Hand-over after the visit to the diagnostics laboratory

Their staff fill 96-well plates by hand and go back to the trough for every column. They want a hand-held eight-channel repeat-dispensing pipette: one fill through eight disposable tips, then equal doses, column by column. Samples are watery, and only the tips may touch them.

**What they need**
- Doses of 50, 100, 150, 200 and 250 µl, within 3 %.
- One fill covers a whole plate, 12 columns at 100 µl, after a first discharge goes back to the trough.
- A short last dose must never reach a well.
- The thumb of the holding hand fills and doses by pressing down. At most 10 N for a dose, because it is repeated all day, and 25 N for a fill.
- The same hand releases all tips with at most 25 N.
- The end that holds the seals comes off by hand, with at most 45 N, for greasing twice a year.

**What it must fit**
- Tips at 9 mm pitch.
- Standard size 1000 tip cone: 6.8 mm at the end, widening 0.07 mm per mm for 13 mm, with the tip seated 9 mm deep.
- Their tip racks fix the tip's collar: 7.4 mm bore, 8.5 mm outside, 11 mm high.

**What it must stand**
- A 25 N press anywhere on either thumb control, 40 N on the tip release, and 60 N when eight tips are picked up.
- Wiping with 70 % ethanol. The instrument is not autoclaved; tips may be, at 121 °C.

**Limits**
- Height with tips at most 345 mm, to work under their cabinet shelf.
- Mass with tips at most 180 g.
- 3,000 instruments a year, each with one set of tips.
- Works cost at most €75, tips included.

**Design reasoning**

**What one fill has to hold**

Twelve columns at 100 µl take 1,200 µl a channel. I rate the fill at 1,250 µl, which is five of the largest doses, and add 250 µl for the first discharge. That makes 30 steps of 50 µl.

The 9 mm pitch limits the bore. At 8 mm, 1 mm of wall is left between neighbours, and a 1 mm step displaces π/4 × 8² × 1 = 50.3 µl. With 0.3 mm to spare, the stroke is 30.3 mm and sweeps 1,523 µl.

A 6 mm bore would leave more wall, but it needs 1.77 mm a step and about 23 mm more stroke. The barrels and the room above them would each grow by that much, taking the height from 312 to about 358 mm, over the limit.

**Pressing down to draw up**

A knob fixed to the pistons would have to be pulled up to fill. I put an 18-tooth pinion of module 0.8 between two racks instead. Pressing the knob rack down raises the dosing rack by the same distance, and its foot lifts a rod, a carrier and eight pistons.

There is no piston return spring. It would push the rack back whenever the drive let go, and would need a second catch. The drag of eight seals, estimated at 6 to 21 N, holds the rack where it is left.

**Doses counted in whole teeth**

A key pushing straight on the rack would pass all the seal drag to the thumb, up to 21 N against the 10 N allowed. A lever divides it. It swings 42° and carries a pawl on a 9 mm crank, so the pawl travels 2 × 9 × sin 21° = 6.45 mm, enough for five teeth and its entry. With 21 N of drag, the thumb 35.6 mm from the shaft and the return spring at 6.1 N, the force is (21 × 9.0 + 6.1 × 8.9) / 35.6 = 6.8 N before pin friction.

The pawl's sole and the ratchet teeth are undercut 10°, so load draws them together. Each press ends when the sole lands on a fixed block in the front shell.

To change the dose I could move that block. It would then have to carry a hard press: 25 N at the lever's end gives 25 × 42 / 8.05 = 130 N on the pawl. I change the pawl's entry instead. A thumb wheel with a spiral groove moves a light lifter 1 mm for each 36° click. The lifter's ramp decides whether the pawl enters one, two, three, four or five teeth above the stop. A sprung ball holds the setting.

**Refusing the short dose**

At 200 µl, seven presses use 28 teeth and leave two. A cam on top of the dosing rack meets the lifter after the pawl has taken up the last full dose. The lifter's thin arm yields until that dose is finished, then holds the unloaded pawl out of the teeth. The lifter moves with the wheel, so this point follows the setting.

**Eight seals in step**

Each piston carries a greased EPDM O-ring, 5.8 × 1.2 mm, on a 5.95 mm seat. The gland is (8 − 5.95) / 2 = 1.03 mm deep, which squeezes the cord about 14 %. Pistons and carrier are PEI, for stiffness. The cylinder block is PVDF, which tolerates ethanol. The carrier's slots leave each piston 0.1 mm a side to centre itself.

End play at rod and piston heads is about 0.1 mm each. With up to 0.3 mm of carrier flex, an estimate, the total is about half a tooth. The first discharge takes it up even at 50 µl.

**Tips on, tips off**

The fill is more than an ordinary 1,000 µl tip holds. The standard collar therefore sits on a longer barrel, 78 mm overall, with about 1,730 µl below the cone. A band about 1.2 mm wide, with 0.03 mm of interference, seals it.

Eight tapers released together would need about 60 N. Steps of 0.4 mm under the ejector plate strip two tips at a time, from the middle outward, for an estimated peak of 18 N. A tab on the plate is squeezed toward a fixed tab on the covers.

**A joint that needs no tool**

A screwed collar would leave the piston rod to be coupled separately. Here the module's flange and the rod's head slide sideways into their grooves together. Two sprung catches in the acetal neck click into notches, and two low ribs clamp the flange against play.

**Housings without slides**

The cost aim decides the housing. A one-piece tube would need side slides for the lever slot, windows and socket. I split handle and module along their middle planes. The openings then lie on the seam or face the pull, and their seam edges lean 3° so that core and cavity shut on each other. Each half is a two-plate ABS moulding with 1.8 mm walls.

- Racks and lever are moulded in PBT-GF30, the pinion in PA6-GF30. Teeth lie along the pull.
- Lifter, wheel, neck and ejector are moulded in acetal, because they slide or spring.
- The block is moulded on drafted cores, then drilled and reamed in one set-up. Piston grooves are turned after moulding, so that no parting line crosses the seal.
- Tips are thin-wall mouldings in medical PP.
- The pawl is laser-cut 420 stainless, hardened and ground at the nose. 3,000 a year do not pay for a blanking die.
- The pawl spring is formed from 301 strip; the coil springs are 304 wire.

**Bought in standard sizes**

Shafts are 3 mm dowels, two 14 mm long and one 18 mm. Two 2.5 × 14 mm dowels serve as the pawl's pin and as a guide inside the lever spring. A 3 mm ball, eight O-rings and eight 2.2 × 13 mm screws complete the list.

**Building it from the front halves**

1. Fit rings to the pistons and push them into the block. Snap on the carrier from the rear, then add neck and ejector.
2. Close the front cover, ejector spring and rear cover round them with four screws.
3. Lay the pinion and lever shafts and the lever spring with its guide pin in the front shell. Add lever, pawl, lifter and wheel with its shaft as one group, then the ball and the remaining springs.
4. Fit the racks and pinion, timed so that the knob is up when the dosing rack is down. Close with four screws.
5. Slide handle and module together with the knob up and the rod in. Fit the tips.

**Check against the brief**

- Doses within 3 %: geometry gives 0.5 % over at every setting; delivered volume to be tested.
- Twelve columns at 100 µl: met, 14 doses after the first discharge.
- No short last dose: missed. A last press let go halfway cannot be resumed, so its well stays short. Before release, a catch must be added and tried that keeps the lever from rising, and the pawl in its tooth, until the dose is complete. Two things have to be worked out. It may let go only in the last 0.2° before the stop, because 3 % of a 50 µl dose is 0.03 mm of pawl travel. It may also add no more than 2.9 N to the 7.1 N at the thumb. The model does not have this catch yet. The lockout is to be tested too, since it relies on the lifter arm's flex.
- Thumb presses down to fill and dose: met; reach to the raised knob to be tested.
- Dose force 10 N: estimated 7.1 N with pin friction, to be tested. Fill force 25 N: estimated up to 21 N, to be tested.
- Tip release by the same hand, 25 N: estimated 18 N; force and reach to the tabs to be tested.
- Module off by hand, 45 N: estimated 22 to 39 N, to be tested. Greasing the rings then means undoing the covers' four screws; whether their threads in the ABS stand that twice a year is to be tested too.
- Pitch, cone and collar: met. Pitch is 9 mm; the cone is 6.8 mm at the end, widens 0.07 mm per mm for 13 mm and seats the tip 9 mm deep; the collar has a 7.4 mm bore, 8.5 mm outside and 11 mm height.
- 25, 40 and 60 N loads: to be tested. With 25 N on the middle of its end, the lever sees about 33 MPa and the stop block about 20 MPa.
- Ethanol wiping: to be tested on the ABS round the screws. Tips at 121 °C: to be tested.
- Only tips touch the sample: met in normal use, with the fill 6 mm below the cones.
- Height 345 mm: met, 312 mm with the knob raised.
- Mass 180 g: met, 162 g.
- Cost €75: not costed; parts, assembly and the moulds' share at 3,000 a year have to be added up before release.

Some weak spots stay open. Ordinary 1,000 µl tips fit the cones but would be overfilled, and sample would get into the cones. The laboratory must be asked whether it can keep such tips away from this instrument; its answer isn't in yet. There is no blow-out stroke; leftovers are emptied by lifting the knob. A module attached with the knob down latches without coupling its rod, and then draws nothing. The socket needs a stop that keeps the module out until the knob is up, which is not drawn yet.

design.py (build123d, millimetres) builds the pieces and their assembly, and ends with product, the parts list, where each made piece names the folder of its shop programs. Its other words: bodies: what moves as one, the first standing still; joins: how the copies of a body hold; joints: a tree, each at 0 in the pose drawn; after: joints that move first; holds_by: the pair that keeps a setting, or hand, or load; loose: taken away before the rest moves; stops: copies that meet at the end of a range; loops: pins that close a linkage; couples: gears, screws, belts and cables; followers: pushed along until they touch; springs: their two ends; order: each copy with the way it comes from, and how far; show: about six seconds of the product at work; stands: false if it is held, hung or bolted down; comes_out: pulls right out; along: threaded on before the wire is fixed; bends: pressed aside as the other moves; limbs: a latch, tab or flap that bends as part of its piece; yearly: how many are made in a year; spec: the ratings, loads, sizes and flows of such a product; aside: pushed off its place meanwhile. Part 1 of 2:

FILE: design.py
"""Eight-channel stepper pipette: a ratchet handle on a removable air-displacement module, drawn filled and set to 250 µl."""
from math import acos, asin, atan2, cos, degrees, hypot, pi, radians, sin, sqrt, tan

from build123d import *


# Dosing: bore 8 x one ratchet tooth of 1 = 50.3 µl
CHANNELS, PITCH = 8, 9
BORE, PILOT_D, TOOTH, STEPS, SETTINGS = 8, 7.8, 1, 30, 5
OVERRUN = 0.3  # spare travel after the last step
STROKE = STEPS * TOOTH + OVERRUN  # the rated 1250 µl, and a priming press of up to 250 that goes back to the reservoir
CHANNEL_X = [(i - (CHANNELS - 1) / 2) * PITCH for i in range(CHANNELS)]

# All mouldings
WALL, RIB, CRUSH_RIB, EDGE_R, PLAY = 1.8, 1.2, 0.6, 1.5, 0.2
DRAFT, OUTER_DRAFT = 0.5, 1
SHUT_OFF = 3  # degrees, on the edges of openings in a seam, where core and cavity shut on each other
BOSS_D, SCREW_HOLE, SCREW_SEAT, SCREW_L = 5.4, 2.8, 6.7, 13
SPIGOT_D, SPIGOT_H, REGISTER_D, REGISTER_SLOT = 3.5, 1, 3.55, 4.05
SHAFT_D, SEAT_D, PIN_D, PIN_HOLE, PIN_L = 3, 3.1, 2.5, 2.6, 14
SHAFT_L = {"Pinion": 14, "Lever": 14, "Wheel": 18}

# Handle; heights from its foot
HANDLE_Z, HANDLE_H, HANDLE_Y = 157, 153, 9
FLOOR = HANDLE_Y - WALL
RIGHT, HEAD_LEFT, GRIP_LEFT, SHOULDER_LEFT, SHOULDER = 10.2, -9.9, -17.5, -18.3, 101.2
TOE = [(RIGHT, 0), (15, 19.8), (RIGHT, 21.7)]
BULGE = [(RIGHT, 85.7), (13, 97), (RIGHT, 108.3)]
HOOK_R, HOOK_Z, HOOK_Y, GRIP_R = 11.8, 88.8, 6.5, 5
HOOK_X = GRIP_LEFT - HOOK_R
HOOK_UNDER = [(-17.3, 91.3), (HOOK_X, HOOK_Z + HOOK_R), (-40.7, 91.3)]
HOOK_OVER = [(-19.1, 100.5), (HOOK_X, 104), (-43.3, 92.2)]
HANDLE_SCREWS = [(-4.9, 68.5), (-11, 11.5), (10.9, 17.2), (-5.6, 122.5)]  # the first two register the halves

# Socket and the neck's catches
LIP, LEDGE, LEAD_IN, GRIP = 2.3, (5.5, 6.9), 0.7, 0.03
CATCH_ROOT, CATCH_X, CATCH_END, CATCH_Y, CATCH_H, CATCH_FLANK, SLIT = -5.5, 3, 4.1, 6.2, 1.5, 55, 1

# Racks and pinion, with greased teeth and guides
MODULE, TEETH, BACKLASH = 0.8, 18, 0.12
PITCH_R = MODULE * TEETH / 2
PINION_X, PINION_Z, PINION_HUB, PINION_SEAT, GEAR_Y = -1.8, 53, 5.8, 8, (3, 6.5)
RATCHET_TIP, RATCHET_ROOT, RATCHET_Y, RACK_BACK, RACK_TOP = 4.4, 5.1, -1, 8.2, 88.3
UNDERCUT = 10  # degrees, on the teeth, the pawl's sole and its stop: the load draws the pawl in
RAKE = tan(radians(UNDERCUT))
FOOT_Z, FOOT_H, FOOT_HALF, FOOT_LIP = LEDGE[1] + STROKE, 6.2, 5.5, 1.8
STOP_Z, LOCK_RISE, LOCK_LIFT, LOCK_H, HORN_Y = 57, 16, 1, 2.4, 1.6
ENTRY_RAMP, LOCK_RAMP = 0.8, 1.1  # travel for each mm of lift
ENTRY_LEAD = 0.25  # the pawl comes in midway between two teeth

# Filling knob
STEM_X, STEM_Y, STEM_END = (-13.5, -10.1), 4.5, 17.5
KNOB_TOP, KNOB_T, KNOB_LEFT, KNOB_Y = 124, 4.5, -20.8, 8.5

# Lever, pawl and their springs
LEVER_X, LEVER_Z, LEVER_ANGLE, SWING = -7, 97.5, 15, 42
PAD, PAD_T, PAD_Y, ARM_Y = (21, 42.3), 4.4, 7, 5.5
HUB_R, HUB_Y, BELLY, CRANK = 2.7, 4.5, -1.6, 9
CRANK_ANGLE = radians(SWING / 2 - LEVER_ANGLE)
LEVER_HOLES = [(0, 0, SHAFT_D + PLAY), (CRANK * cos(CRANK_ANGLE), CRANK * sin(CRANK_ANGLE), PIN_HOLE)]
PAWL_T, PAWL_GUIDE, CAM_X, ENGAGED_X = 5, 68.5, 3.8, RATCHET_ROOT - 0.05
NOSE_L, NOSE_LAND, NOSE_ANGLE = 2.5, 0.12, 35
PAWL_X, PAWL_Z = LEVER_X + CRANK * cos(radians(SWING / 2)), LEVER_Z + CRANK * sin(radians(SWING / 2))
NOSE_X, NOSE_Z = ENGAGED_X - PAWL_X, STOP_Z - (2 * LEVER_Z - PAWL_Z)
PAWL_L = hypot(NOSE_X, NOSE_Z)
PAWL_LIFT = degrees(asin(NOSE_X / PAWL_L) - asin((CAM_X - PAWL_X) / PAWL_L))
DOME_R, DOME_Y = 1.65, -5
LEAF_T, LEAF_W, LEAF_R, LEAF_TAIL, LEAF_AT = 0.15, 3, 1.25, 0.5, (-4.5, 90.5)
LEAF_EYE, LEAF_LEGS, LEAF_BENDS, LEAF_FREE = 220, (5, 14, 1.5), (21.8, -35), 13

# Selector
WHEEL_Z, WHEEL_R, HUB_STEP_R, WHEEL_X, WHEEL_RIBS = 139.2, 11.3, 10.3, (0.4, 2.6, 7.9), 60
CLICK, GROOVE_DROP, BALL_D, BALL_TRACK, DIMPLE = 36, 4, 3, 8, 1.15
DIAL, OVERTURN, LUG_R = CLICK * (SETTINGS - 1), 3, (2.2, 5.2)
BALL_X = WHEEL_X[0] + DIMPLE - BALL_D / sqrt(2)
LIFTER_X, LIFTER_Y, LIFTER_T = (-2.7, 0.1), -2, 1.6
LIFTER_WAY, LIFTER_GUIDES = LIFTER_Y - LIFTER_T / 2 - PLAY, (117.2, 126.4)
LIFTER_ARM, LIFTER_KNEE, LIFTER_END, SHOE_BACK = (5.5, 7), 112, STOP_Z - 0.8, 8.3

# Module; heights from the covers' lower edge
COVER_Z, COVER_X, COVER_Y, COVER_H, COVER_EDGE_H = 82, 44.2, 10, 72.6, 69.6
COVER_FLOOR = COVER_Y - WALL
SPINE_X, SPINE_Y = 10.4, 11.5
COVER_SCREWS = [(x, z) for z in (65.7, 4.1) for x in (-40.1, 40.1)]  # the first two register the halves
SOCKET_Z = HANDLE_Z - COVER_Z
NECK = (17.6, 9.2)
FLANGE, WAIST_Y, COLLAR_Y, ANCHOR, NECK_END = (21, 13.2), 12.4, 17, (23, 15.2), 69.2

# Cylinder block, pistons and their carrier
ROD_D, ROD_NECK_D, ROD_HEAD, ROD_END = 6.5, 3.5, 2, NECK_END - PLAY
BLOCK_D, BLOCK_TOP, BORE_END, BORE_FLOOR = 11, 36.1, 1.6, 1.1  # both lands of a piston stay in the parallel bore
MOUTH_D, MOUTH_ANGLE = 8.5, 15
FIN_X, FIN_Y, FIN_END = 42, 1.3, 12
WEB_Y, SHELF_Z, SHELF_T, CROSSBAR_X = (5.9, 7.9), BLOCK_TOP + 0.1, 1.4, 34.5
WEB_EDGE = ROD_END - 0.35  # the parting leans from the rod's end down to this edge of the carrier's web
CLIP_W, CLIP_ROOT, CLIP_BARB = 1.3, 5, 0.65
RING_BORE, CORD, RING_SEAT, RING_GROOVE, RING_Z = 5.8, 1.2, 5.95, 1.4, 3  # 50 Shore A, greased, squeezed 14 %
PISTON_D, PISTON_STEM, PISTON_NECK = 7.8, 3.8, 2.4
PISTON_TOP = SHELF_Z - RING_Z + SHELF_T + 1

# Cones, tips and ejector
CONE_D, CONE_L, TAPER, CONE_SEATED = 6.8, 13, 0.07, 9  # standard tip cone 1000
TIP_L, TIP_BORE, COLLAR_D, COLLAR_H = 78, 7.4, 8.5, 11
TIP_POINT, TIP_FLUTES = 23.5, 20
SEAL_BAND, SEAL_RELIEF = 1.5, 0.04
PISTON_NOSE = -RING_Z - CONE_L - 1
PLATE_X, PLATE_Y, TAB_Y, TAB_Z, EJECT = 39.3, 8.5, 6.5, (55, 59), 6
PLATE_HOLE, WEB_X, WEB_TOP, BRIDGE_X = 8, 36, 62.5, WALL + 0.3 - COVER_X
TAB_STEM, EJECT_SPRING_X, EJECT_SEAT = 6.2, -40.2, 41
STRIP_Z, STAGGER = -3.3, 0.4

# Coil springs: wire, outside, active coils, free length, fitted length
LEVER_SPRING = (0.55, 4, 22, 27, 22)
EJECTOR_SPRING = (0.4, 3.8, 11, 17.5, TAB_Z[0] - EJECT_SEAT)
DETENT_SPRING = (0.35, 2.8, 6, 8.1, 6.4)
DOME = Vector(CRANK, DOME_Y, BELLY).rotate(Axis.Y, -LEVER_ANGLE) + (LEVER_X, 0, LEVER_Z)
LEVER_SEAT = DOME.Z - sqrt(DOME_R**2 - (LEVER_SPRING[1] / 2 - LEVER_SPRING[0]) ** 2) - LEVER_SPRING[4]

CUT, KEEP = Mode.SUBTRACT, Mode.INTERSECT
ON_BASE = (Align.CENTER, Align.CENTER, Align.MIN)


def outline(*corners, plane=Plane.XZ):
    """A sketch through corners (u, v) or (u, v, radius)."""
    with BuildSketch(plane) as sketch:
        with BuildLine():
            Polyline([c[:2] for c in corners], close=True)
        make_face()
        for u, v, radius in (c for c in corners if len(c) == 3):
            fillet(sketch.vertices().sort_by_distance((u, v))[0], radius)
    return sketch.sketch


def mirrored(corners):
    return [*corners, *[(-u, *rest) for u, *rest in reversed(corners)]]


def drafted(sketch, start, *ends, axis=Axis.Y, angle=DRAFT, blend=0, mode=Mode.ADD):
    """Extrudes a sketch along the axis from start to each end, narrowing by the draft; blend rounds the far edges."""
    for face in sketch.faces():
        solids = []
        for end in ends:
            root = Plane(axis.direction * start, z_dir=axis.direction * (end - start))
            solid = Solid.extrude(face.translate(root.origin), axis.direction * (end - start))
            if angle:
                solid = solid.draft(solid.faces().sort_by(axis)[1:-1], root, angle)
            if blend:
                solid = solid.fillet(blend, solid.faces().sort_by(Axis(root.origin, root.z_dir))[-1].edges())
            solids.append(solid)
        add(Part() + solids, mode=mode)


def block(x0, x1, z0, z1, *ys, **how):
    """A drafted rib or pocket along y."""
    drafted(outline((x0, z0), (x1, z0), (x1, z1), (x0, z1)), *ys, **how)


def boss(x, z, d, *ys, **how):
    """A drafted post or hole along y."""
    with BuildSketch(Plane.XZ) as sketch, Locations((x, z)):
        Circle(d / 2)
    drafted(sketch.sketch, *ys, **how)


def cross_pin(x0, x1, z, d, y=0, mode=Mode.ADD):
    """A cylinder along x."""
    with Locations(Plane((x0, y, z), z_dir=(1, 0, 0))):
        Cylinder(d / 2, x1 - x0, align=ON_BASE, mode=mode)


def oblong(x0, x1, width, z0, z1, mode=Mode.ADD):
    """An upright prism with round ends."""
    with BuildSketch(Plane.XY.offset(z0)) as sketch, Locations(((x0 + x1) / 2, 0)):
        SlotOverall(x1 - x0, width)
    extrude(sketch.sketch, z1 - z0, mode=mode)


def slab(length, width, radius, z0, z1, angle=DRAFT, mode=Mode.ADD):
    """A level plate with round corners, drafted to both sides of the parting."""
    with BuildPart() as plate:
        block(-length, length, z0, z1, 0, width, -width, angle=angle)
        with BuildSketch(Plane.XY.offset(z0 - 1)):
            RectangleRounded(length, width, radius)
        extrude(amount=z1 - z0 + 2, mode=KEEP)
    add(plate.part, mode=mode)


def counterbores(places, side):
    for x, z in places if side > 0 else ():
        boss(x, z, 4.5, COVER_Y, SCREW_SEAT, mode=CUT)


def screw_bosses(places, side, floor):
    """Two of a front half's pilot bosses have spigots; the rear half takes one in a round seat, the other in a slot that points at it."""
    seat, slot = places[:2]
    for x, z in places:
        boss(x, z, BOSS_D, side * floor, 0)
        if side < 0:
            if (x, z) in (seat, slot):
                boss(x, z, SPIGOT_D, 0, SPIGOT_H, blend=0.3)
            boss(x, z, 1.75, SPIGOT_H, -floor, mode=CUT)
        else:
            boss(x, z, 6.2, floor, SCREW_SEAT - 1.4)
            boss(x, z, SCREW_HOLE, 0, floor, mode=CUT)
    if side > 0:
        with BuildSketch(Plane.XZ) as registers:
            with Locations(seat):
                Circle(REGISTER_D / 2)
            with Locations(slot):
                SlotOverall(REGISTER_SLOT, REGISTER_D, rotation=degrees(atan2(seat[1] - slot[1], seat[0] - slot[0])))
        drafted(registers.sketch, 0, SPIGOT_H + PLAY, mode=CUT)
    counterbores(places, side)


def rack_teeth(side, numbers):
    """The toothed edge, rising, of the rack on that side of the pinion."""
    step, flank = pi * MODULE, tan(radians(20))
    half = (step / 2 - BACKLASH) / 2
    tooth = [(1.25, -1), (-1, -1), (-1, 1), (1.25, 1)]
    return [(PINION_X + side * (PITCH_R + depth * MODULE), PINION_Z + (k + 0.5) * step + way * (half + depth * MODULE * flank))
            for k in numbers for depth, way in tooth]


def catch_nose(side, z0, z1, play=0, mode=Mode.ADD):
    """The V-shaped nose of one of the neck's catches, or its notch; half a turn of the module exchanges the two"""
    x, half = -side * CATCH_X, CATCH_H / tan(radians(CATCH_FLANK))
    base, point = side * (CATCH_Y + play), side * (CATCH_Y + CATCH_H + play)
    nose = outline((x - half, base), (x, point, 0.3), (x + half, base), plane=Plane.XY)
    drafted(nose, z0, z1, axis=Axis.Z, angle=0, mode=mode)


def handle_body(side, inset):
    """Half the handle's outer form, or with an inset the room inside it."""
    with BuildPart() as body:
        with BuildSketch(Plane.XZ) as profile:
            with BuildLine():
                Polyline(BULGE[2], (RIGHT, HANDLE_H), (HEAD_LEFT, HANDLE_H), (HEAD_LEFT, SHOULDER), (SHOULDER_LEFT, SHOULDER),
                         (SHOULDER_LEFT, 0), *TOE, BULGE[0])
                ThreePointArc(*BULGE)
            make_face()
            if inset:
                offset(amount=-inset, kind=Kind.INTERSECTION)
            heel, *corners = profile.vertices().sort_by_distance((SHOULDER_LEFT, 0))
            fillet([v for v in corners if v.distance_to((HEAD_LEFT, SHOULDER)) > 1], 1.2 if inset else 1.9)
            fillet(profile.vertices().sort_by_distance(heel)[0], 4.8 - inset)
        drafted(profile.sketch, 0, side * (HANDLE_Y - inset), angle=OUTER_DRAFT, blend=0.6 if inset else EDGE_R)
        add(finger_side(side, inset), mode=KEEP)
    return body.part


def finger_side(side, inset):
    """The broad rounding that runs up the grip and on under the hook."""
    with BuildPart() as form:
        with BuildSketch(Plane.XZ) as profile:
            with Locations((0, HANDLE_H / 2)):
                Rectangle(HANDLE_H, HANDLE_H + 40)
            with Locations((HOOK_X, 0)):
                SlotCenterToCenter(2 * HOOK_Z, 2 * (HOOK_R + inset), rotation=90, mode=CUT)
        drafted(profile.sketch, 0, side * (HANDLE_Y - inset + 0.05), angle=OUTER_DRAFT, blend=GRIP_R - inset)
    return form.part


def shell_blank(side):
    """Half the handle as a solid, with its hook; side -1 is the front."""
    with BuildPart() as half:
        with BuildSketch(Plane.XZ) as hook:
            with BuildLine():
                under, over = ThreePointArc(*HOOK_UNDER), ThreePointArc(*HOOK_OVER)
                Polyline(under @ 0, (STEM_X[0], HOOK_UNDER[0][1]), (STEM_X[0], HOOK_OVER[0][1]), over @ 0)
                Line(under @ 1, over @ 1)
            make_face()
            fillet(hook.vertices().sort_by(Axis.X)[:2], 1.15)
            fillet(hook.vertices().sort_by_distance(HOOK_OVER[0])[0], 3)
        drafted(hook.sketch, 0, side * HOOK_Y, angle=OUTER_DRAFT, blend=0.9)
        add(handle_body(side, 0))
        boss(RIGHT - 1.9, WHEEL_Z - 0.8, 6.4, 0, side * 5, blend=EDGE_R)  # blister over the wheel's shaft
        counterbores(HANDLE_SCREWS, side)
    return half.part


def shell_openings(side):
    """The openings in the handle's seam; each stands out past the wall and widens from its floor to the parting."""
    wall, rod_top = side * (FLANGE[1] / 2 + PLAY), LEDGE[1] + FOOT_LIP + ROD_HEAD + LEAD_IN
    with BuildPart() as ramp:  # eases a catch in
        drafted(outline((8.4, wall), (12, wall), (12, wall + side * 1.4), plane=Plane.XY), LIP, LEDGE[0], axis=Axis.Z, angle=0)
        block(0, 12, LIP + 0.1, LEDGE[0] - 0.1, wall, side * HANDLE_Y, angle=SHUT_OFF, mode=KEEP)
    with BuildPart() as openings:
        # Ways into the socket for neck and rod, and its mouth, flared for the flange
        oblong(-NECK[0] / 2 - 0.05, 30, NECK[1] + PLAY, -1, LIP + 1)
        oblong(-ROD_D / 2 - 0.3, 30, ROD_D + 0.6, LIP, rod_top + 1)
        block(-RIGHT, 14, -0.5, rod_top, side * (NECK[1] / 2 + PLAY), 0, angle=-SHUT_OFF, mode=KEEP)
        mouth = [(8.7, LIP + LEAD_IN), (12.7, LIP - 3 * LEAD_IN), (12.7, LEDGE[0] + 2 * LEAD_IN), (9.7, LEDGE[0] - LEAD_IN)]
        drafted(outline(*mouth), wall, 0, angle=-SHUT_OFF)
        add(ramp.part)
        # Way for the knob's stem, setting window, and lever slot, whose upper edge stops the lever
        block(STEM_X[0] - 0.15, STEM_X[1] + 0.1, SHOULDER - WALL - PLAY, SHOULDER, side * (STEM_Y + PLAY), 0, angle=-SHUT_OFF)
        block(RIGHT - 3, RIGHT + 1, WHEEL_Z + 6.5, WHEEL_Z + 11, 0, side * 2.3, angle=SHUT_OFF)
        top = [(x, LEVER_Z + (x - LEVER_X) * tan(radians(LEVER_ANGLE)) + PAD_T / cos(radians(LEVER_ANGLE))) for x in (14, 8)]
        drafted(outline((8, 88.2), (14, 85.7), *top), side * (ARM_Y + PLAY), 0, angle=-SHUT_OFF)
    return openings.part


def shell(side):
    """What both halves of the handle share."""
    floor, left, head = side * FLOOR, GRIP_LEFT + WALL - PLAY, HEAD_LEFT + WALL - PLAY
    with BuildPart() as half:
        add(shell_blank(side))
        add(handle_body(side, WALL), mode=CUT)
        boss(-19.2, 98.2, 1.5, 0, side * (HOOK_Y - WALL), mode=CUT)  # cores the hook's root

        # Socket lip and ledge, rail and stop for the rack's foot, stop for the wheel, guide ribs and bosses
        block(left, RIGHT, WALL - PLAY, LIP + PLAY, floor, 0)
        block(left, RIGHT, LEDGE[0] - PLAY, LEDGE[1], floor, 0)
        block(-FOOT_HALF - PLAY - RIB, -FOOT_HALF - PLAY, LEDGE[1] + 2, FOOT_Z + FOOT_H + PLAY, floor, side * 3)
        block(-FOOT_HALF - PLAY - RIB, 3.5, FOOT_Z + FOOT_H, FOOT_Z + FOOT_H + RIB, floor, 0)
        for z in (PINION_Z - RIB, 75):
            block(left, STEM_X[0] + 0.8, z, z + RIB, floor, 0)
        for z in LIFTER_GUIDES:
            block(head, 2, z, z + RIB, floor, 0)
        for x, z in ((-5.6, WHEEL_Z - 3.5), (-1.6, 127)):
            block(x, x + WALL, z, HANDLE_H - RIB, floor, 0)
        block(-2, 1, WHEEL_Z - 0.03, WHEEL_Z + LUG_R[1] + 0.3, 0, side * (LUG_R[1] + 0.3), mode=CUT)  # its floor stops the wheel's lug
        block(-3, 1.7, PAWL_GUIDE, PAWL_GUIDE + RIB, floor, side * (PAWL_T / 2 + PLAY))
        boss(LEVER_X, LEVER_Z, 2 * HUB_R + 1, 0, side * (HUB_Y + PLAY), mode=CUT)
        boss(LEVER_X, LEVER_Z, 5.6, floor, side * (HUB_Y + PLAY))
        boss(LEVER_X, LEVER_Z, SEAT_D, side * HUB_Y, floor, angle=0, mode=CUT)
        screw_bosses(HANDLE_SCREWS, side, FLOOR)

        # Ways for the racks, wheel shaft and detent
        block(STEM_X[0] - PLAY, HEAD_LEFT - 0.05, STEM_END, SHOULDER + 1, 0, side * (STEM_Y + PLAY), mode=CUT)
        block(0, RACK_BACK + PLAY, LEDGE[1] + 1, FOOT_Z, 0, side * (GEAR_Y[1] + PLAY), mode=CUT)
        cross_pin(HEAD_LEFT + WALL, HEAD_LEFT + WALL + SHAFT_L["Wheel"] + PLAY, WHEEL_Z, SHAFT_D, mode=CUT)
        cross_pin(HEAD_LEFT + WALL, 1, WHEEL_Z + BALL_TRACK, BALL_D + PLAY, mode=CUT)

        # Wheel windows
        for x0, x1, reach, radius in ((WHEEL_X[0], WHEEL_X[1], 7.6, HUB_STEP_R), (WHEEL_X[1], WHEEL_X[2], 8.3, WHEEL_R)):
            block(x0 - PLAY, x1 + PLAY, WHEEL_Z - reach, WHEEL_Z + reach, side * 6, side * HANDLE_Y, mode=CUT)
            cross_pin(x0 - PLAY, x1 + PLAY, WHEEL_Z, 2 * radius + 0.6, mode=CUT)

        # Socket, open to the side: a groove for the flange, with a notch for each catch
        back, wall = -FLANGE[0] / 2 - PLAY, side * (FLANGE[1] / 2 + PLAY)
        block(back, RIGHT, LIP, LEDGE[0], floor, wall)
        block(back, RIGHT + 1, LIP, LEDGE[0], 0, wall, mode=CUT)
        catch_nose(side, LIP + 0.1, LEDGE[0] - 0.1, play=0.05, mode=CUT)
        add(shell_openings(side), mode=CUT)
    return half.part


def make_front_shell():
    with BuildPart() as part:
        add(shell(-1))
        # Pinion boss with the pawl's stop block and its buttresses
        boss(PINION_X, PINION_Z, PINION_HUB, -FLOOR, GEAR_Y[0])
        left, right, under, guide = -2.6, 3.4, STOP_Z - 1.4, PAWL_T / 2 + PLAY
        top = [(x, STOP_Z + 0.06 + RAKE * (ENGAGED_X - x)) for x in (right, left)]
        drafted(outline((left, under), (right - RIB, under), (right - RIB, 45), (right, 45), *top), -FLOOR, guide)
        for x in (left, right - RIB):
            block(x, x + RIB, FOOT_Z + FOOT_H + 0.5, PINION_Z - 2, -FLOOR, 0)
        for x in (left + PLAY, 0.5):
            block(x, x + RIB, STOP_Z - 0.5, LEVER_SEAT - 1, -FLOOR, -guide)
        boss(PINION_X, PINION_Z, SEAT_D, GEAR_Y[0], PINION_SEAT - SHAFT_L["Pinion"] - PLAY, angle=0, mode=CUT)
        boss(PINION_X, PINION_Z, SHAFT_D - 1, 0, -FLOOR, mode=CUT)
        # Guides for dosing rack and lifter
        block(2.5, RIGHT - RIB, 47, 47 + RIB, -FLOOR, RATCHET_Y - PLAY)
        block(RATCHET_ROOT + 0.4, RIGHT - RIB, 61, 61 + RIB, -FLOOR, LIFTER_WAY)
        block(LIFTER_X[0] - 0.12, LIFTER_X[1] + 0.12, LIFTER_KNEE, WHEEL_Z + 1, 0, LIFTER_WAY, mode=CUT)
        # Pocket for the lever spring, flared where it leans; post and fulcrum for the pawl spring
        pocket = [(-2.4, 0), (-4, 13), (-4 - RIB, 13), (-2.3 - RIB, -1.4), (2.3 + RIB, -1.4), (2.3 + RIB, 13), (2.3, 13), (2.3, 0)]
        drafted(outline(*[(DOME.X + x, LEVER_SEAT + z) for x, z in pocket]), -FLOOR, LIFTER_WAY - PLAY)
        block(LEAF_AT[0] - 2.5, LEAF_AT[0] + 2.5, LEAF_AT[1] - 0.5, LEAF_AT[1] + 0.5, -FLOOR, -LEAF_W / 2 - 0.1)
        boss(*LEAF_AT, 2 * LEAF_R + 0.1, -FLOOR, LEAF_W / 2)
        boss(LEAF_AT[0] - LEAF_R - LEAF_T - 1, LEAF_AT[1] - LEAF_LEGS[0] + 0.5, 2.1, -FLOOR, LEAF_W / 2)
    return part.part


def make_rear_shell():
    with BuildPart() as part:
        add(shell(1))
        # Pinion seat, rails behind and beside the dosing rack, and keepers over pawl spring and lifter
        boss(PINION_X, PINION_Z, PINION_HUB, FLOOR, GEAR_Y[1] + PLAY)
        boss(PINION_X, PINION_Z, SEAT_D, GEAR_Y[1], PINION_SEAT, angle=0, mode=CUT)
        block(6.2, RIGHT - RIB, 24, 84, FLOOR, GEAR_Y[1] + PLAY)
        rail = PINION_X + PITCH_R - MODULE - 0.1
        drafted(outline((rail - 1.5, 62), (rail - 0.7, 62), (rail, 64), (rail, 71), (rail - 1.5, 71)), FLOOR, GEAR_Y[0] + 0.5)
        block(LEAF_AT[0] - 2.5, LEAF_AT[0] + 2.5, LEAF_AT[1] - RIB / 2, LEAF_AT[1] + RIB / 2, FLOOR, LEAF_W / 2 + 0.1)
        for z in LIFTER_GUIDES:
            block(*LIFTER_X, z, z + RIB, FLOOR, RATCHET_Y)
    return part.part


def foot_slot():
    """The T-slot that takes the rod's head from the side, with a flared mouth; it closes to 0.1 of end play."""
    low, high = FOOT_Z + FOOT_LIP, FOOT_Z + FOOT_LIP + ROD_HEAD
    neck, head = ROD_NECK_D / 2 + 0.3, ROD_D / 2 + 0.3
    with BuildPart() as slot:
        edge = [(neck, FOOT_Z - 1), (neck, low - 0.15), (head, low - 0.15), (head, high + PLAY)]
        drafted(outline(*mirrored(edge), plane=Plane.YZ), 12, -ROD_D / 2 - PLAY, axis=Axis.X)
        drafted(outline(*mirrored([(ROD_D / 2, low), (ROD_D / 2, high)]), plane=Plane.YZ), RACK_BACK - 1.8, 12, axis=Axis.X, angle=-20)
    return slot.part


def make_dosing_rack():
    faces = [STOP_Z + k * TOOTH for k in range(STEPS + 1)]
    tooth = [(RATCHET_TIP, RAKE * (RATCHET_ROOT - RATCHET_TIP)), (RATCHET_ROOT, 0), (RATCHET_ROOT, 0.15), (RATCHET_TIP, 0.75)]
    ratchet = [(x, z + rise) for z in faces for x, rise in tooth][:-2]
    low, cam = FOOT_Z + FOOT_H - 1, faces[-1] + LOCK_RISE + 0.05
    back = [(RACK_BACK, RACK_TOP), (RACK_BACK, low)]
    with BuildPart() as part:
        drafted(outline((RATCHET_TIP, low), *ratchet, (LIFTER_ARM[0], RACK_TOP), *back), GEAR_Y[0], RATCHET_Y, angle=0)
        gear = rack_teeth(1, range(-2, 14))
        drafted(outline((gear[0][0], low), *gear, (gear[0][0], RACK_TOP), *back), *GEAR_Y, angle=0)
        # Horn with the lockout cam, which meets the lifter only after the pawl has taken up the last full dose
        block(LIFTER_ARM[0], SHOE_BACK, RACK_TOP, cam + LOCK_H, HORN_Y, RATCHET_Y, angle=0)
        crest = SHOE_BACK - LOCK_LIFT
        wedge = outline((SHOE_BACK, cam), (SHOE_BACK, cam + LOCK_H), (crest, cam + LOCK_H), (crest, cam + LOCK_RAMP * LOCK_LIFT))
        drafted(wedge, RATCHET_Y, RATCHET_Y - LIFTER_T, angle=0)
        # Foot
        block(-FOOT_HALF, RACK_BACK, FOOT_Z, FOOT_Z + FOOT_H, GEAR_Y[0], GEAR_Y[1], -FOOT_HALF)
        add(foot_slot(), mode=CUT)
    return part.part


def make_filling_rack():
    gear = rack_teeth(-1, range(-14, 2))
    with BuildPart() as part:
        block(*STEM_X, STEM_END, KNOB_TOP - 1, 0, STEM_Y, -STEM_Y)
        drafted(outline((STEM_X[0] + 1, gear[0][1]), *gear, (STEM_X[0] + 1, gear[-1][1])), 0, GEAR_Y[1], angle=0)
        with BuildSketch(Plane.XZ) as knob:  # dished for the thumb
            with BuildLine():
                dish = SagittaArc((KNOB_LEFT, KNOB_TOP), (STEM_X[1] + 0.05, KNOB_TOP + 0.5), -0.3)
                Polyline(dish @ 0, *[((dish @ end).X, KNOB_TOP - KNOB_T) for end in (0, 1)], dish @ 1)
            make_face()
            fillet(knob.vertices(), 1.2)
        drafted(knob.sketch, 0, KNOB_Y, -KNOB_Y, blend=0.9)
    return part.part


def make_pinion():
    base, root, tip = PITCH_R * cos(radians(20)), PITCH_R - 1.25 * MODULE, PITCH_R + MODULE

    def flank(r, side):
        roll = acos(min(base / r, 1))
        angle = pi / 2 / TEETH + tan(radians(20)) - radians(20) - tan(roll) + roll
        return r * cos(angle), side * r * sin(angle)

    with BuildPart() as part:
        with BuildSketch(mode=Mode.PRIVATE) as tooth:
            with BuildLine():
                for side in (1, -1):
                    Spline([flank(base + (tip - base) * k / 5, side) for k in range(6)])
                Line(flank(tip, 1), flank(tip, -1))
                Polyline(flank(base, 1), flank(root - 1, 1), flank(root - 1, -1), flank(base, -1))
            make_face()
        with BuildSketch(Plane.XZ) as wheel:
            Circle(root)
            with PolarLocations(0, TEETH):
                add(tooth.sketch)
            Circle((SHAFT_D + PLAY) / 2, mode=CUT)
        drafted(wheel.sketch, GEAR_Y[0] + 0.1, GEAR_Y[1], angle=0)
        with BuildSketch(Plane.XZ) as recess:
            Circle(root - 1.7)
            Circle(PINION_HUB / 2, mode=CUT)
        drafted(recess.sketch, GEAR_Y[0], GEAR_Y[1] - WALL, angle=3, mode=CUT)
    return part.part


def make_lever():
    edge = [(-HUB_R - 1, HUB_Y), (3.5, HUB_Y), (7, 6.8), (12, 6.8), (14, ARM_Y), (PAD[0], ARM_Y), (PAD[0] + 1, ARM_Y)]
    with BuildPart() as part:
        boss(0, 0, 2 * HUB_R, -PAD_Y, PAD_Y, angle=0)
        drafted(outline((0, -HUB_R), (5, BELLY), (13, BELLY), (PAD[0], 0), (PAD[1], 0), (PAD[1], PAD_T), (7, PAD_T), (0, HUB_R)), -PAD_Y, PAD_Y, angle=0)
        drafted(outline(*edge, *[(x, -y) for x, y in edge[::-1]], plane=Plane.XY), 0, 5, -5, axis=Axis.Z, mode=KEEP)
        pad = outline((PAD[0], 0, 0.9), (PAD[1], 0, 1.8), (PAD[1], PAD_T, 1.8), (PAD[0], PAD_T, 0.9))
        drafted(pad, 0, PAD_Y, -PAD_Y, angle=0, blend=0.8)
        # Hollow under the pad, fork for pawl and lifter, dome for the spring
        with BuildSketch() as hollow, Locations((sum(PAD) / 2, 0)):
            RectangleRounded(PAD[1] - PAD[0] - 4.4, 2 * PAD_Y - 4.4, 1)
            with Locations((-7.5, 0)):
                RectangleRounded(8, 2 * ARM_Y - 4.4, 1)
        drafted(hollow.sketch, -1, PAD_T - 2.2, axis=Axis.Z, angle=3, mode=CUT)
        fork = [(4, PAWL_T / 2 + PLAY), (10.6, PAWL_T / 2 + PLAY), (11.2, PLAY - LIFTER_WAY), (18.1, PLAY - LIFTER_WAY)]
        drafted(outline(*fork, *[(x, -y) for x, y in fork[::-1]], plane=Plane.XY), 0, 5, -5, axis=Axis.Z, angle=-DRAFT, mode=CUT)
        with Locations((CRANK, DOME_Y, BELLY)):
            Sphere(DOME_R)
        for hole in LEVER_HOLES:
            boss(*hole, -PAD_Y, PAD_Y, angle=0, mode=CUT)
    return part.part


def pawl_outline(stock=0):
    """The pawl about its pivot; stock is left on both faces of the nose for grinding."""
    sole, edge = NOSE_Z - stock, NOSE_Z + NOSE_LAND + stock
    with BuildSketch() as profile:
        add(outline((-1.5, 0), (-0.6, sole + RAKE * (NOSE_X + 0.6)), (NOSE_X, sole), (NOSE_X, edge),
                    (NOSE_X - NOSE_L, edge + NOSE_L * tan(radians(NOSE_ANGLE)), 1), (1.5, 0), plane=Plane.XY))
        Circle(2.4)
    return profile.sketch


def make_pawl():
    with BuildPart() as part:
        extrude(pawl_outline(), PAWL_T, dir=(0, 0, 1))
        Hole(PIN_HOLE / 2)
    return part.part


def make_pawl_spring():
    radius = LEAF_R + LEAF_T / 2
    with BuildPart() as part:
        with BuildLine() as path:
            run = CenterArc((0, 0), radius, 180 - LEAF_EYE, LEAF_EYE)
            Line(run @ 0 - (run % 0) * LEAF_TAIL, run @ 0)
            for leg, bend in zip(LEAF_LEGS, (*LEAF_BENDS, 0)):
                run = Line(run @ 1, run @ 1 + (run % 1) * leg)
                if bend:
                    run = JernArc(run @ 1, run % 1, radius, bend)
        with BuildSketch(Plane(run @ 1, x_dir=(0, 0, 1), z_dir=run % 1)):
            Rectangle(LEAF_W, LEAF_T)
        sweep(path=path.wire())
    return part.part


def make_lifter():
    entry, pin = STOP_Z + SETTINGS * TOOTH, WHEEL_Z - GROOVE_DROP
    (bar0, bar1), (arm0, arm1) = LIFTER_X, LIFTER_ARM
    with BuildPart() as part:
        # The tail's back is cut away, so that the shoe can rock past a pawl that is still under load
        ramp = [(x, entry + ENTRY_LEAD + ENTRY_RAMP * (ENGAGED_X - x)) for x in (CAM_X, ENGAGED_X)]
        shoe = [(arm0, entry + LOCK_RISE), (CAM_X, entry + 6.3), *ramp, (ENGAGED_X, LIFTER_END), (SHOE_BACK - 0.7, LIFTER_END),
                (SHOE_BACK, entry), (SHOE_BACK, entry + LOCK_RISE), (arm1, entry + LOCK_RISE + LOCK_RAMP * (SHOE_BACK - arm1))]
        stem = [(arm1, LIFTER_KNEE + 4, 2), (bar1, LIFTER_KNEE + 4, 1), (bar1, pin + 1.2), (bar0, pin + 1.2), (bar0, LIFTER_KNEE, 2), (arm0, LIFTER_KNEE, 1)]
        drafted(outline(*shoe, *stem), LIFTER_Y - LIFTER_T / 2, LIFTER_Y + LIFTER_T / 2, angle=0)
        cross_pin(bar1, WHEEL_X[0] + 1.7, pin, LIFTER_T - 0.1, y=LIFTER_Y)
    return part.part


def make_selector_wheel():
    face, step, rim = WHEEL_X
    with BuildPart() as part:
        with BuildSketch(Plane.YZ) as tyre:
            Circle(WHEEL_R)
            with PolarLocations(WHEEL_R, WHEEL_RIBS):
                Rectangle(0.5, 0.5, rotation=45, mode=CUT)
        drafted(tyre.sketch, step, rim, axis=Axis.X)
        cross_pin(face, step, 0, 2 * HUB_STEP_R)
        # Cored face with a tick for each setting, spiral groove, detent dimples and stop lug
        with BuildSketch(Plane.YZ) as pocket:
            Circle(8.3)
        drafted(pocket.sketch, rim, step + 1, axis=Axis.X, angle=2, mode=CUT)
        with BuildSketch(Plane.YZ) as hub:
            Circle(3.2)
        drafted(hub.sketch, step, RIGHT - WALL - 0.1, axis=Axis.X, angle=2)
        cross_pin(face, RIGHT, 0, SEAT_D, mode=CUT)
        with BuildSketch(Plane.YZ) as ticks, PolarLocations(9.6, SETTINGS, 90, -CLICK * SETTINGS):
            Rectangle(1.8, 0.6)
        drafted(ticks.sketch, rim, rim - 0.3, axis=Axis.X, mode=CUT)
        with BuildSketch(Plane.YZ) as groove:
            with BuildLine():
                turns = [(DIAL + 2 * OVERTURN + 2) * k / 18 - OVERTURN - 1 for k in range(19)]
                track = [Vector(LIFTER_Y, -GROOVE_DROP - TOOTH * turn / CLICK).rotate(Axis.Z, -turn) for turn in turns]
                spiral, half = Spline(track, mode=Mode.PRIVATE), LIFTER_T / 2
                inner, outer = (Spline([spiral @ (k / 16) + (spiral % (k / 16)).rotate(Axis.Z, turn) * half for k in range(17)]) for turn in (-90, 90))
                for end, way in ((0, -1), (1, 1)):
                    ThreePointArc(inner @ end, spiral @ end + (spiral % end) * way * (half - 0.07), outer @ end)
            make_face()
        drafted(groove.sketch, face, face + 2, axis=Axis.X, angle=0, mode=CUT)
        with Locations(Plane.YZ.offset(face)), PolarLocations(BALL_TRACK, SETTINGS, 90, -CLICK * SETTINGS):
            Cone(DIMPLE, 0.35, DIMPLE - 0.35, align=ON_BASE, mode=CUT)
        first, last = ([(r * cos(radians(a)), r * sin(radians(a))) for r in LUG_R] for a in (OVERTURN, 180 - DIAL - OVERTURN))
        drafted(outline(*first, *last[::-1], plane=Plane.YZ), face, face - 1.7, axis=Axis.X)
    return part.part


def cover_body(side, inset):
    """Half the module's outer form, or with an inset the room inside it."""
    edge = [(COVER_X - inset, inset, 1.8 + inset / 4), (COVER_X - inset, COVER_EDGE_H - inset, 4 - inset), (SPINE_X + 2, COVER_H - inset)]
    profile = outline(*mirrored(edge))
    foot = COVER_Y - inset - 0.5
    with BuildPart() as spine:
        with BuildSketch():
            with BuildLine():
                crown = ThreePointArc((-SPINE_X, side * foot), (0, side * (SPINE_Y - inset)), (SPINE_X, side * foot))
                Polyline(crown @ 0, (-SPINE_X, 0), (SPINE_X, 0), crown @ 1)
            make_face()
        extrude(amount=COVER_H, dir=(0, 0, 1))
        drafted(profile, 0, side * (SPINE_Y + 1), angle=OUTER_DRAFT, mode=KEEP)
    with BuildPart() as body:
        drafted(profile, 0, side * (COVER_Y - inset), angle=OUTER_DRAFT, blend=0.6 if inset else EDGE_R)
        if not inset:  # a crease on each side of the spine
            crease = [(SPINE_X, side * foot), (SPINE_X + 0.8, side * (foot + 1))]
            extrude(outline(*mirrored(crease), plane=Plane.XY), COVER_H, dir=(0, 0, 1), mode=CUT)
        add(spine.part)
    return body.part


def cover_blank(side):
    """Half the module as a solid, with the fixed tab; side -1 is the front."""
    with BuildPart() as half:
        add(cover_body(side, 0))
        drafted(outline((RIB - COVER_X, 37.1), (-53.6, 35, 0.8), (-53.6, 33, 0.8), (RIB - COVER_X, 33)), 0, side * TAB_Y, blend=0.5)
        counterbores(COVER_SCREWS, side)
    return half.part


def cover_openings(side):
    """The openings in the module's seam for neck, block and ejector; each stands out past the wall and widens toward the parting."""
    neck, waist, row = NECK[0] / 2 + 0.17, WAIST_Y / 2 + 0.05, CHANNEL_X[-1] + BLOCK_D / 2 - PLAY
    with BuildPart() as openings:
        edge = [(neck, 0), (neck - waist * tan(radians(SHUT_OFF)), side * waist, 4)]
        drafted(outline(*mirrored(edge), plane=Plane.XY), NECK_END, COVER_H + 1, axis=Axis.Z, angle=0)
        oblong(-row, row, BLOCK_D - 2 * PLAY, -1, WALL + 1)
        block(-COVER_X - 1, RIB + 1 - COVER_X, TAB_Z[0] - EJECT + 0.06, TAB_Z[1] + PLAY, side * (TAB_STEM + PLAY), 0, angle=-SHUT_OFF)
        if side < 0:  # guides the ejector's web
            block(-WEB_X - PLAY / 2, WEB_X + PLAY / 2, -1, 3, -COVER_FLOOR, 0, angle=-SHUT_OFF)
        block(-COVER_X - 1, COVER_X, -1, COVER_H + 1, 0, side * COVER_Y, angle=SHUT_OFF, mode=KEEP)
    return openings.part


def cover(side):
    """What both covers share."""
    floor, near, far = side * COVER_FLOOR, CHANNEL_X[-1] + BLOCK_D / 2 + PLAY, COVER_X - RIB
    with BuildPart() as half:
        add(cover_blank(side))
        add(cover_body(side, WALL), mode=CUT)
        # Buttressed ribs round the block's fins, a crush rib for their play, room for the outer pistons' heads, and the ejector spring's pocket
        for end in (1, -1):
            block(end * near, end * far, FIN_END - WALL, FIN_END - PLAY, floor, 0)
            block(end * (FIN_X - 2), end * (FIN_X - 2 + CRUSH_RIB), FIN_END - 1, FIN_END + 0.1, floor, 0)
            block(end * near, end * far, BLOCK_TOP - 0.07, BLOCK_TOP + WALL, floor, 0)
            block(end * near, end * (near + RIB), BLOCK_TOP + 1, EJECT_SEAT + 1.5, floor, 0)
            block(end * CHANNEL_X[-2], end * (CHANNEL_X[-1] + 2.5), NECK_END - 2, NECK_END, 0, side * 2.5, mode=CUT)
            for z in (FIN_END + 3, BLOCK_TOP - 4):
                block(end * near, end * far, z, z + RIB, floor, side * (FIN_Y + 0.1 - (BLOCK_TOP - z) * tan(radians(DRAFT))))
        block(-near, -far, EJECT_SEAT - RIB, EJECT_SEAT + 1.5, floor, 0)
        block(-near, -far, EJECT_SEAT + 5.3, EJECT_SEAT + 5.3 + RIB, floor, 0)
        with Locations((EJECT_SPRING_X, 0, EJECT_SEAT)):
            Cylinder(EJECTOR_SPRING[1] / 2 + 0.15, 7, align=ON_BASE, mode=CUT)
        screw_bosses(COVER_SCREWS, side, COVER_FLOOR)
        add(cover_openings(side), mode=CUT)
    return half.part


def make_front_cover():
    return cover(-1)


def make_rear_cover():
    with BuildPart() as part:
        add(cover(1))
        for end in (1, -1):  # rails that keep the piston carrier level
            block(end * 1.1, end * (1.1 + RIB), RIB, COVER_H - RIB, SPINE_Y - WALL, COVER_FLOOR - 0.1)
    return part.part


def neck_cores():
    """The rod's guide between two coring holes, and the slits that free the catches."""
    top = SOCKET_Z + LEDGE[1]
    with BuildPart() as cores:
        with BuildSketch() as bores:
            Circle(ROD_D / 2 + 0.22)
            with GridLocations(11.4, 0, 2, 1):
                SlotOverall(6, 2.2, rotation=90)
        drafted(bores.sketch, top, NECK_END, axis=Axis.Z)
        inner, edge = FLANGE[1] / 2 - 1.3, FLANGE[1] / 2 + 0.5
        slit = [(CATCH_ROOT, inner, 0.4), (CATCH_ROOT, inner - SLIT, 0.4), (CATCH_END + SLIT, inner - SLIT, 0.8),
                (CATCH_END + SLIT, edge), (CATCH_END, edge), (CATCH_END, inner)]
        for side in (1, -1):
            drafted(outline(*[(-side * x, side * y, *r) for x, y, *r in slit], plane=Plane.XY), top, SOCKET_Z + LIP - 0.5, axis=Axis.Z)
    return cores.part


def make_neck():
    end, low, high = FLANGE[0] / 2, SOCKET_Z + LIP, SOCKET_Z + LEDGE[0] - PLAY
    with BuildPart() as part:
        # Chamfered flange with a catch in each side; it bears on its four solid corners
        edge = [(CATCH_END + SLIT / 2, low + PLAY), (5.8, low), (end - 1, low), (end, low + LEAD_IN), (end, high - LEAD_IN), (end - 1, high)]
        drafted(outline(*mirrored(edge)), 0, FLANGE[1], -FLANGE[1])
        slab(*FLANGE, 2, low - 1, high + 1, mode=KEEP)
        for side in (1, -1):
            catch_nose(side, low + 0.3, high - 0.3)
            # A ramped rib springs the socket's ledge, which clamps the flange on the lips
            rib = [(5.6, -0.1), (6.2, PLAY + GRIP), (6.8, PLAY + GRIP), (8.4, -0.1)]
            drafted(outline(*[(side * x, high + z) for x, z in rib]), 0, 4.3, -4.3)
        oblong(-NECK[0] / 2, NECK[0] / 2, NECK[1], COVER_H, low + 1)
        # The collar carries the push onto the tips; the covers' roof is wedged between it and the anchor, close to their walls
        slab(NECK[0] + 0.1, COLLAR_Y, 5, COVER_H - 0.15, SOCKET_Z + 0.06)
        slab(NECK[0], WAIST_Y, 4, NECK_END + 1, COVER_H + 1)
        slab(*ANCHOR, 1.5, NECK_END, COVER_H - WALL + 0.02, angle=OUTER_DRAFT)
        add(neck_cores(), mode=CUT)
    return part.part


def piston_slots():
    """A slot for each piston's neck, and the slits round the barbed finger that snaps shut in front of it."""
    r, front, shelf = PISTON_NECK / 2 + 0.1, -ROD_D / 2 - 0.5, SHELF_Z + STROKE
    seat = [(-r - 0.7, front), (-r, -2.4), (-r, r, r), (r - SLIT, r), (r - SLIT, CLIP_ROOT, 0.4), (r, CLIP_ROOT, 0.4),
            (r, -1.05), (r - CLIP_BARB, -1.1), (r - CLIP_BARB, -1.4), (r, -2.9), (r, front)]
    slit = [(r + CLIP_W, front), (r + CLIP_W, CLIP_ROOT, 0.4), (r + CLIP_W + SLIT, CLIP_ROOT, 0.4), (r + CLIP_W + SLIT, front)]
    with BuildPart() as slots:
        with BuildSketch(Plane.XY.offset(shelf - 2)):
            with Locations([(x, 0) for x in CHANNEL_X if x > 0]):
                add([outline(*corners, plane=Plane.XY) for corners in (seat, slit)])
            mirror(about=Plane.YZ)
        extrude(amount=SHELF_T + 2.5, dir=(0, 0, 1))
    return slots.part

def make_piston_carrier():
    shelf, groove, reach = SHELF_Z + STROKE, SOCKET_Z + FOOT_Z, CROSSBAR_X
    rod, neck, head = ROD_D / 2, ROD_NECK_D / 2, groove + FOOT_LIP
    with BuildPart() as part:
        revolve(outline((0, ROD_END), (rod, ROD_END), (rod, groove - LEAD_IN), (neck, groove - LEAD_IN), (neck, head), (rod, head, 0.5),
                        (rod, head + ROD_HEAD, 0.5), (0, head + ROD_HEAD)).faces())
        for end in (1, -1):  # flutes leave the rod a cross
            for side in (1, -1):
                block(end, end * ROD_D, NECK_END + 2, groove - 2.5, side * rod, side, mode=CUT)
        edge = [(15, shelf - STROKE - 1), (reach, shelf - 18, 3), (reach, shelf + SHELF_T), (25, WEB_EDGE)]  # a deep web keeps the outer pistons in step
        drafted(outline(*mirrored(edge)), *WEB_Y)
        block(-1, 1, shelf - STROKE, shelf + 1, WEB_Y[1], WEB_Y[1] + 1.5)
        block(-reach, reach, shelf, shelf + SHELF_T, WEB_Y[0], -rod)
        block(-2.3, 2.3, shelf + 1, ROD_END + 0.1, *WEB_Y, -rod)
        add(piston_slots(), mode=CUT)
    return part.part


def make_piston(stock=0):  # about the middle of its O-ring, with stock in the groove as moulded
    land, seat, flank, top = PISTON_D / 2, RING_SEAT / 2 + stock, RING_GROOVE / 2 - stock, SHELF_Z - RING_Z
    stem, neck, head = PISTON_STEM / 2, PISTON_NECK / 2, PISTON_TOP - 1
    with BuildPart() as part:
        revolve(outline((0, PISTON_NOSE), (1.1, PISTON_NOSE, 0.5), (1.4, -1.65),  # the nose fills most of the cone's dead space
                        (land - 0.3, -1.6), (land, -1.3), (land, -flank), (seat, -flank), (seat, flank), (land, flank), (land, 1.8), (stem, 2),
                        (stem, top), (neck, top), (neck, head), (stem, head), (stem, PISTON_TOP, 0.5), (0, PISTON_TOP)).faces())
    return part.part


def bore_core():
    """One channel as moulded, with a lead-in for the O-ring and stock for the reamer."""
    cored, mouth = PILOT_D / 2 - 0.05, MOUTH_D / 2
    with BuildPart() as core:
        revolve(outline((0, -CONE_L), (1.6, -CONE_L), (1.9, BORE_FLOOR), (cored - 0.35, BORE_FLOOR),
                        (cored, BLOCK_TOP - (mouth - cored) / tan(radians(MOUTH_ANGLE))), (mouth, BLOCK_TOP), (0, BLOCK_TOP)).faces())
    return core.part


def make_cylinder_block(reamed=True):
    slope, root = tan(radians(DRAFT)), 0.1
    with BuildPart() as part:
        with Locations([(x, 0, root) for x in CHANNEL_X]):
            Cone(BLOCK_D / 2 - BLOCK_TOP * slope, BLOCK_D / 2, BLOCK_TOP - root, align=ON_BASE)
        fins = outline((-FIN_X, -FIN_Y), (FIN_X, -FIN_Y), (FIN_X, FIN_Y), (-FIN_X, FIN_Y), plane=Plane.XY)
        drafted(fins, BLOCK_TOP, FIN_END, axis=Axis.Z)
        with Locations([(x, 0, -CONE_L) for x in CHANNEL_X]):
            Cone(CONE_D / 2, (CONE_D + TAPER * (CONE_L + root)) / 2, CONE_L + root, align=ON_BASE)
        fillet(part.edges().group_by(Axis.Z)[0], 0.3)
        with Locations([(x, 0) for x in CHANNEL_X]):
            add(bore_core(), mode=CUT)
            for d, z in ((PILOT_D, BORE_FLOOR), (BORE, BORE_END)) if reamed else ():
                with Locations((0, 0, z)):
                    Cylinder(d / 2, BLOCK_TOP, align=ON_BASE, mode=CUT)
    return part.part


def tip_seats():
    """The ejector plate's holes, and the level steps under them that strip the tips two at a time, from the middle outward."""
    with BuildPart() as seats:
        for x in CHANNEL_X:
            with Locations((x, 0, -6)):
                Cylinder(PLATE_HOLE / 2, 6, align=ON_BASE)
                Box(PITCH, PITCH + 0.4, 6 + STRIP_Z + STAGGER * (abs(x) // PITCH), align=ON_BASE)
    return seats.part


def make_ejector():
    low, high = TAB_Z
    with BuildPart() as part:
        with BuildSketch(Plane.XZ) as plate:
            with BuildLine():
                bow = ThreePointArc((-PLATE_X, -2), (0, -3.4), (PLATE_X, -2))
                Polyline(bow @ 0, (-PLATE_X, 0), (PLATE_X, 0), bow @ 1)
            make_face()
            fillet(plate.vertices().group_by(Axis.Y)[0], 1.5)
        drafted(plate.sketch, 0, PLATE_Y, -PLATE_Y, blend=0.4)
        add(tip_seats(), mode=CUT)
        # Web, and hollow bridge to the tab with its gusset and pad
        drafted(outline((-WEB_X, -1), (WEB_X, -1), (WEB_X, 14, 3), (-18, WEB_TOP, 3), (BRIDGE_X, WEB_TOP), (BRIDGE_X, low - 1), (-WEB_X, low - 1, 1)), -WEB_Y[0], -WEB_Y[1])
        block(BRIDGE_X, 0.9 - WEB_X, low - 0.1, WEB_TOP, -WEB_Y[0], TAB_STEM + PLAY)
        block(BRIDGE_X + 2.4, -1.1 - WEB_X, low + 2, WEB_TOP - 2, COVER_FLOOR, 1 - WEB_Y[0], mode=CUT)
        for bottom, reach in ((28, -4.7), (low - 5.5, 0)):
            block(-0.9 - WEB_X, 0.8 - WEB_X, bottom, low + 1, -WEB_Y[0], reach)
        block(-WEB_X, -19, low - 5.4, WEB_TOP - 0.5, -WEB_Y[0], -4.1)
        block(-COVER_X - 0.5, BRIDGE_X + 1, low, high, 0, -TAB_STEM, TAB_STEM)
        drafted(outline((-COVER_X - 0.3, low - 0.15), (-COVER_X - 0.3, high + 0.1), (-54, 59.4, 0.8), (-54, 57.5, 0.8)), 0, TAB_Y, -TAB_Y, blend=0.5)
    return part.part


def tip_bore():
    """It holds 1730 µl under the cone, so a fill stands 6 below it. Only a narrow band at the cone's end grips and seals; the collar above just steadies the tip."""
    band = CONE_SEATED - SEAL_BAND
    seat = [((TIP_BORE - TAPER * depth + relief) / 2, TIP_L - depth)
            for depth, relief in ((COLLAR_H, 0), (band, 0), (band - 0.2, SEAL_RELIEF), (0, SEAL_RELIEF))]
    with BuildPart() as bore:
        revolve(outline((0, 0), (0.35, 0), (3.08, TIP_POINT), *seat, (0, TIP_L)).faces())
    return bore.part


def make_tip():
    collar, shoulder = COLLAR_D / 2, TIP_L - COLLAR_H
    with BuildPart() as part:
        revolve(outline((0, 0), (0.65, 0), (3.35, TIP_POINT), (3.7, shoulder), (collar - 0.05, shoulder), (collar, TIP_L), (0, TIP_L)).faces())
        add(tip_bore(), mode=CUT)
        with BuildSketch(Plane.XY.offset(shoulder)), PolarLocations(collar + 0.1, TIP_FLUTES):
            Circle(0.4)
        extrude(amount=7, mode=CUT)
    return part.part


def coil(wire, outside, coils, free, fitted):
    with BuildPart() as part:
        Cylinder(outside / 2, fitted, align=ON_BASE)
        Hole(outside / 2 - wire)
    return part.part


def make_lever_spring():
    return coil(*LEVER_SPRING)


def make_ejector_spring():
    return coil(*EJECTOR_SPRING)


def make_detent_spring():
    return coil(*DETENT_SPRING)


def make_dowel(d, length):
    with BuildPart() as part:
        Cylinder(d / 2, length, align=ON_BASE)
        chamfer(part.edges().filter_by(GeomType.CIRCLE), d / 10)
    return part.part


def make_screw():
    with BuildPart() as part:
        revolve(outline((0, -SCREW_L), (0.2, -SCREW_L), (1.1, 1.8 - SCREW_L), (1.1, 0), (2.1, 0), (2.1, 1.8, 0.9), (0, 1.8)).faces())
    return part.part
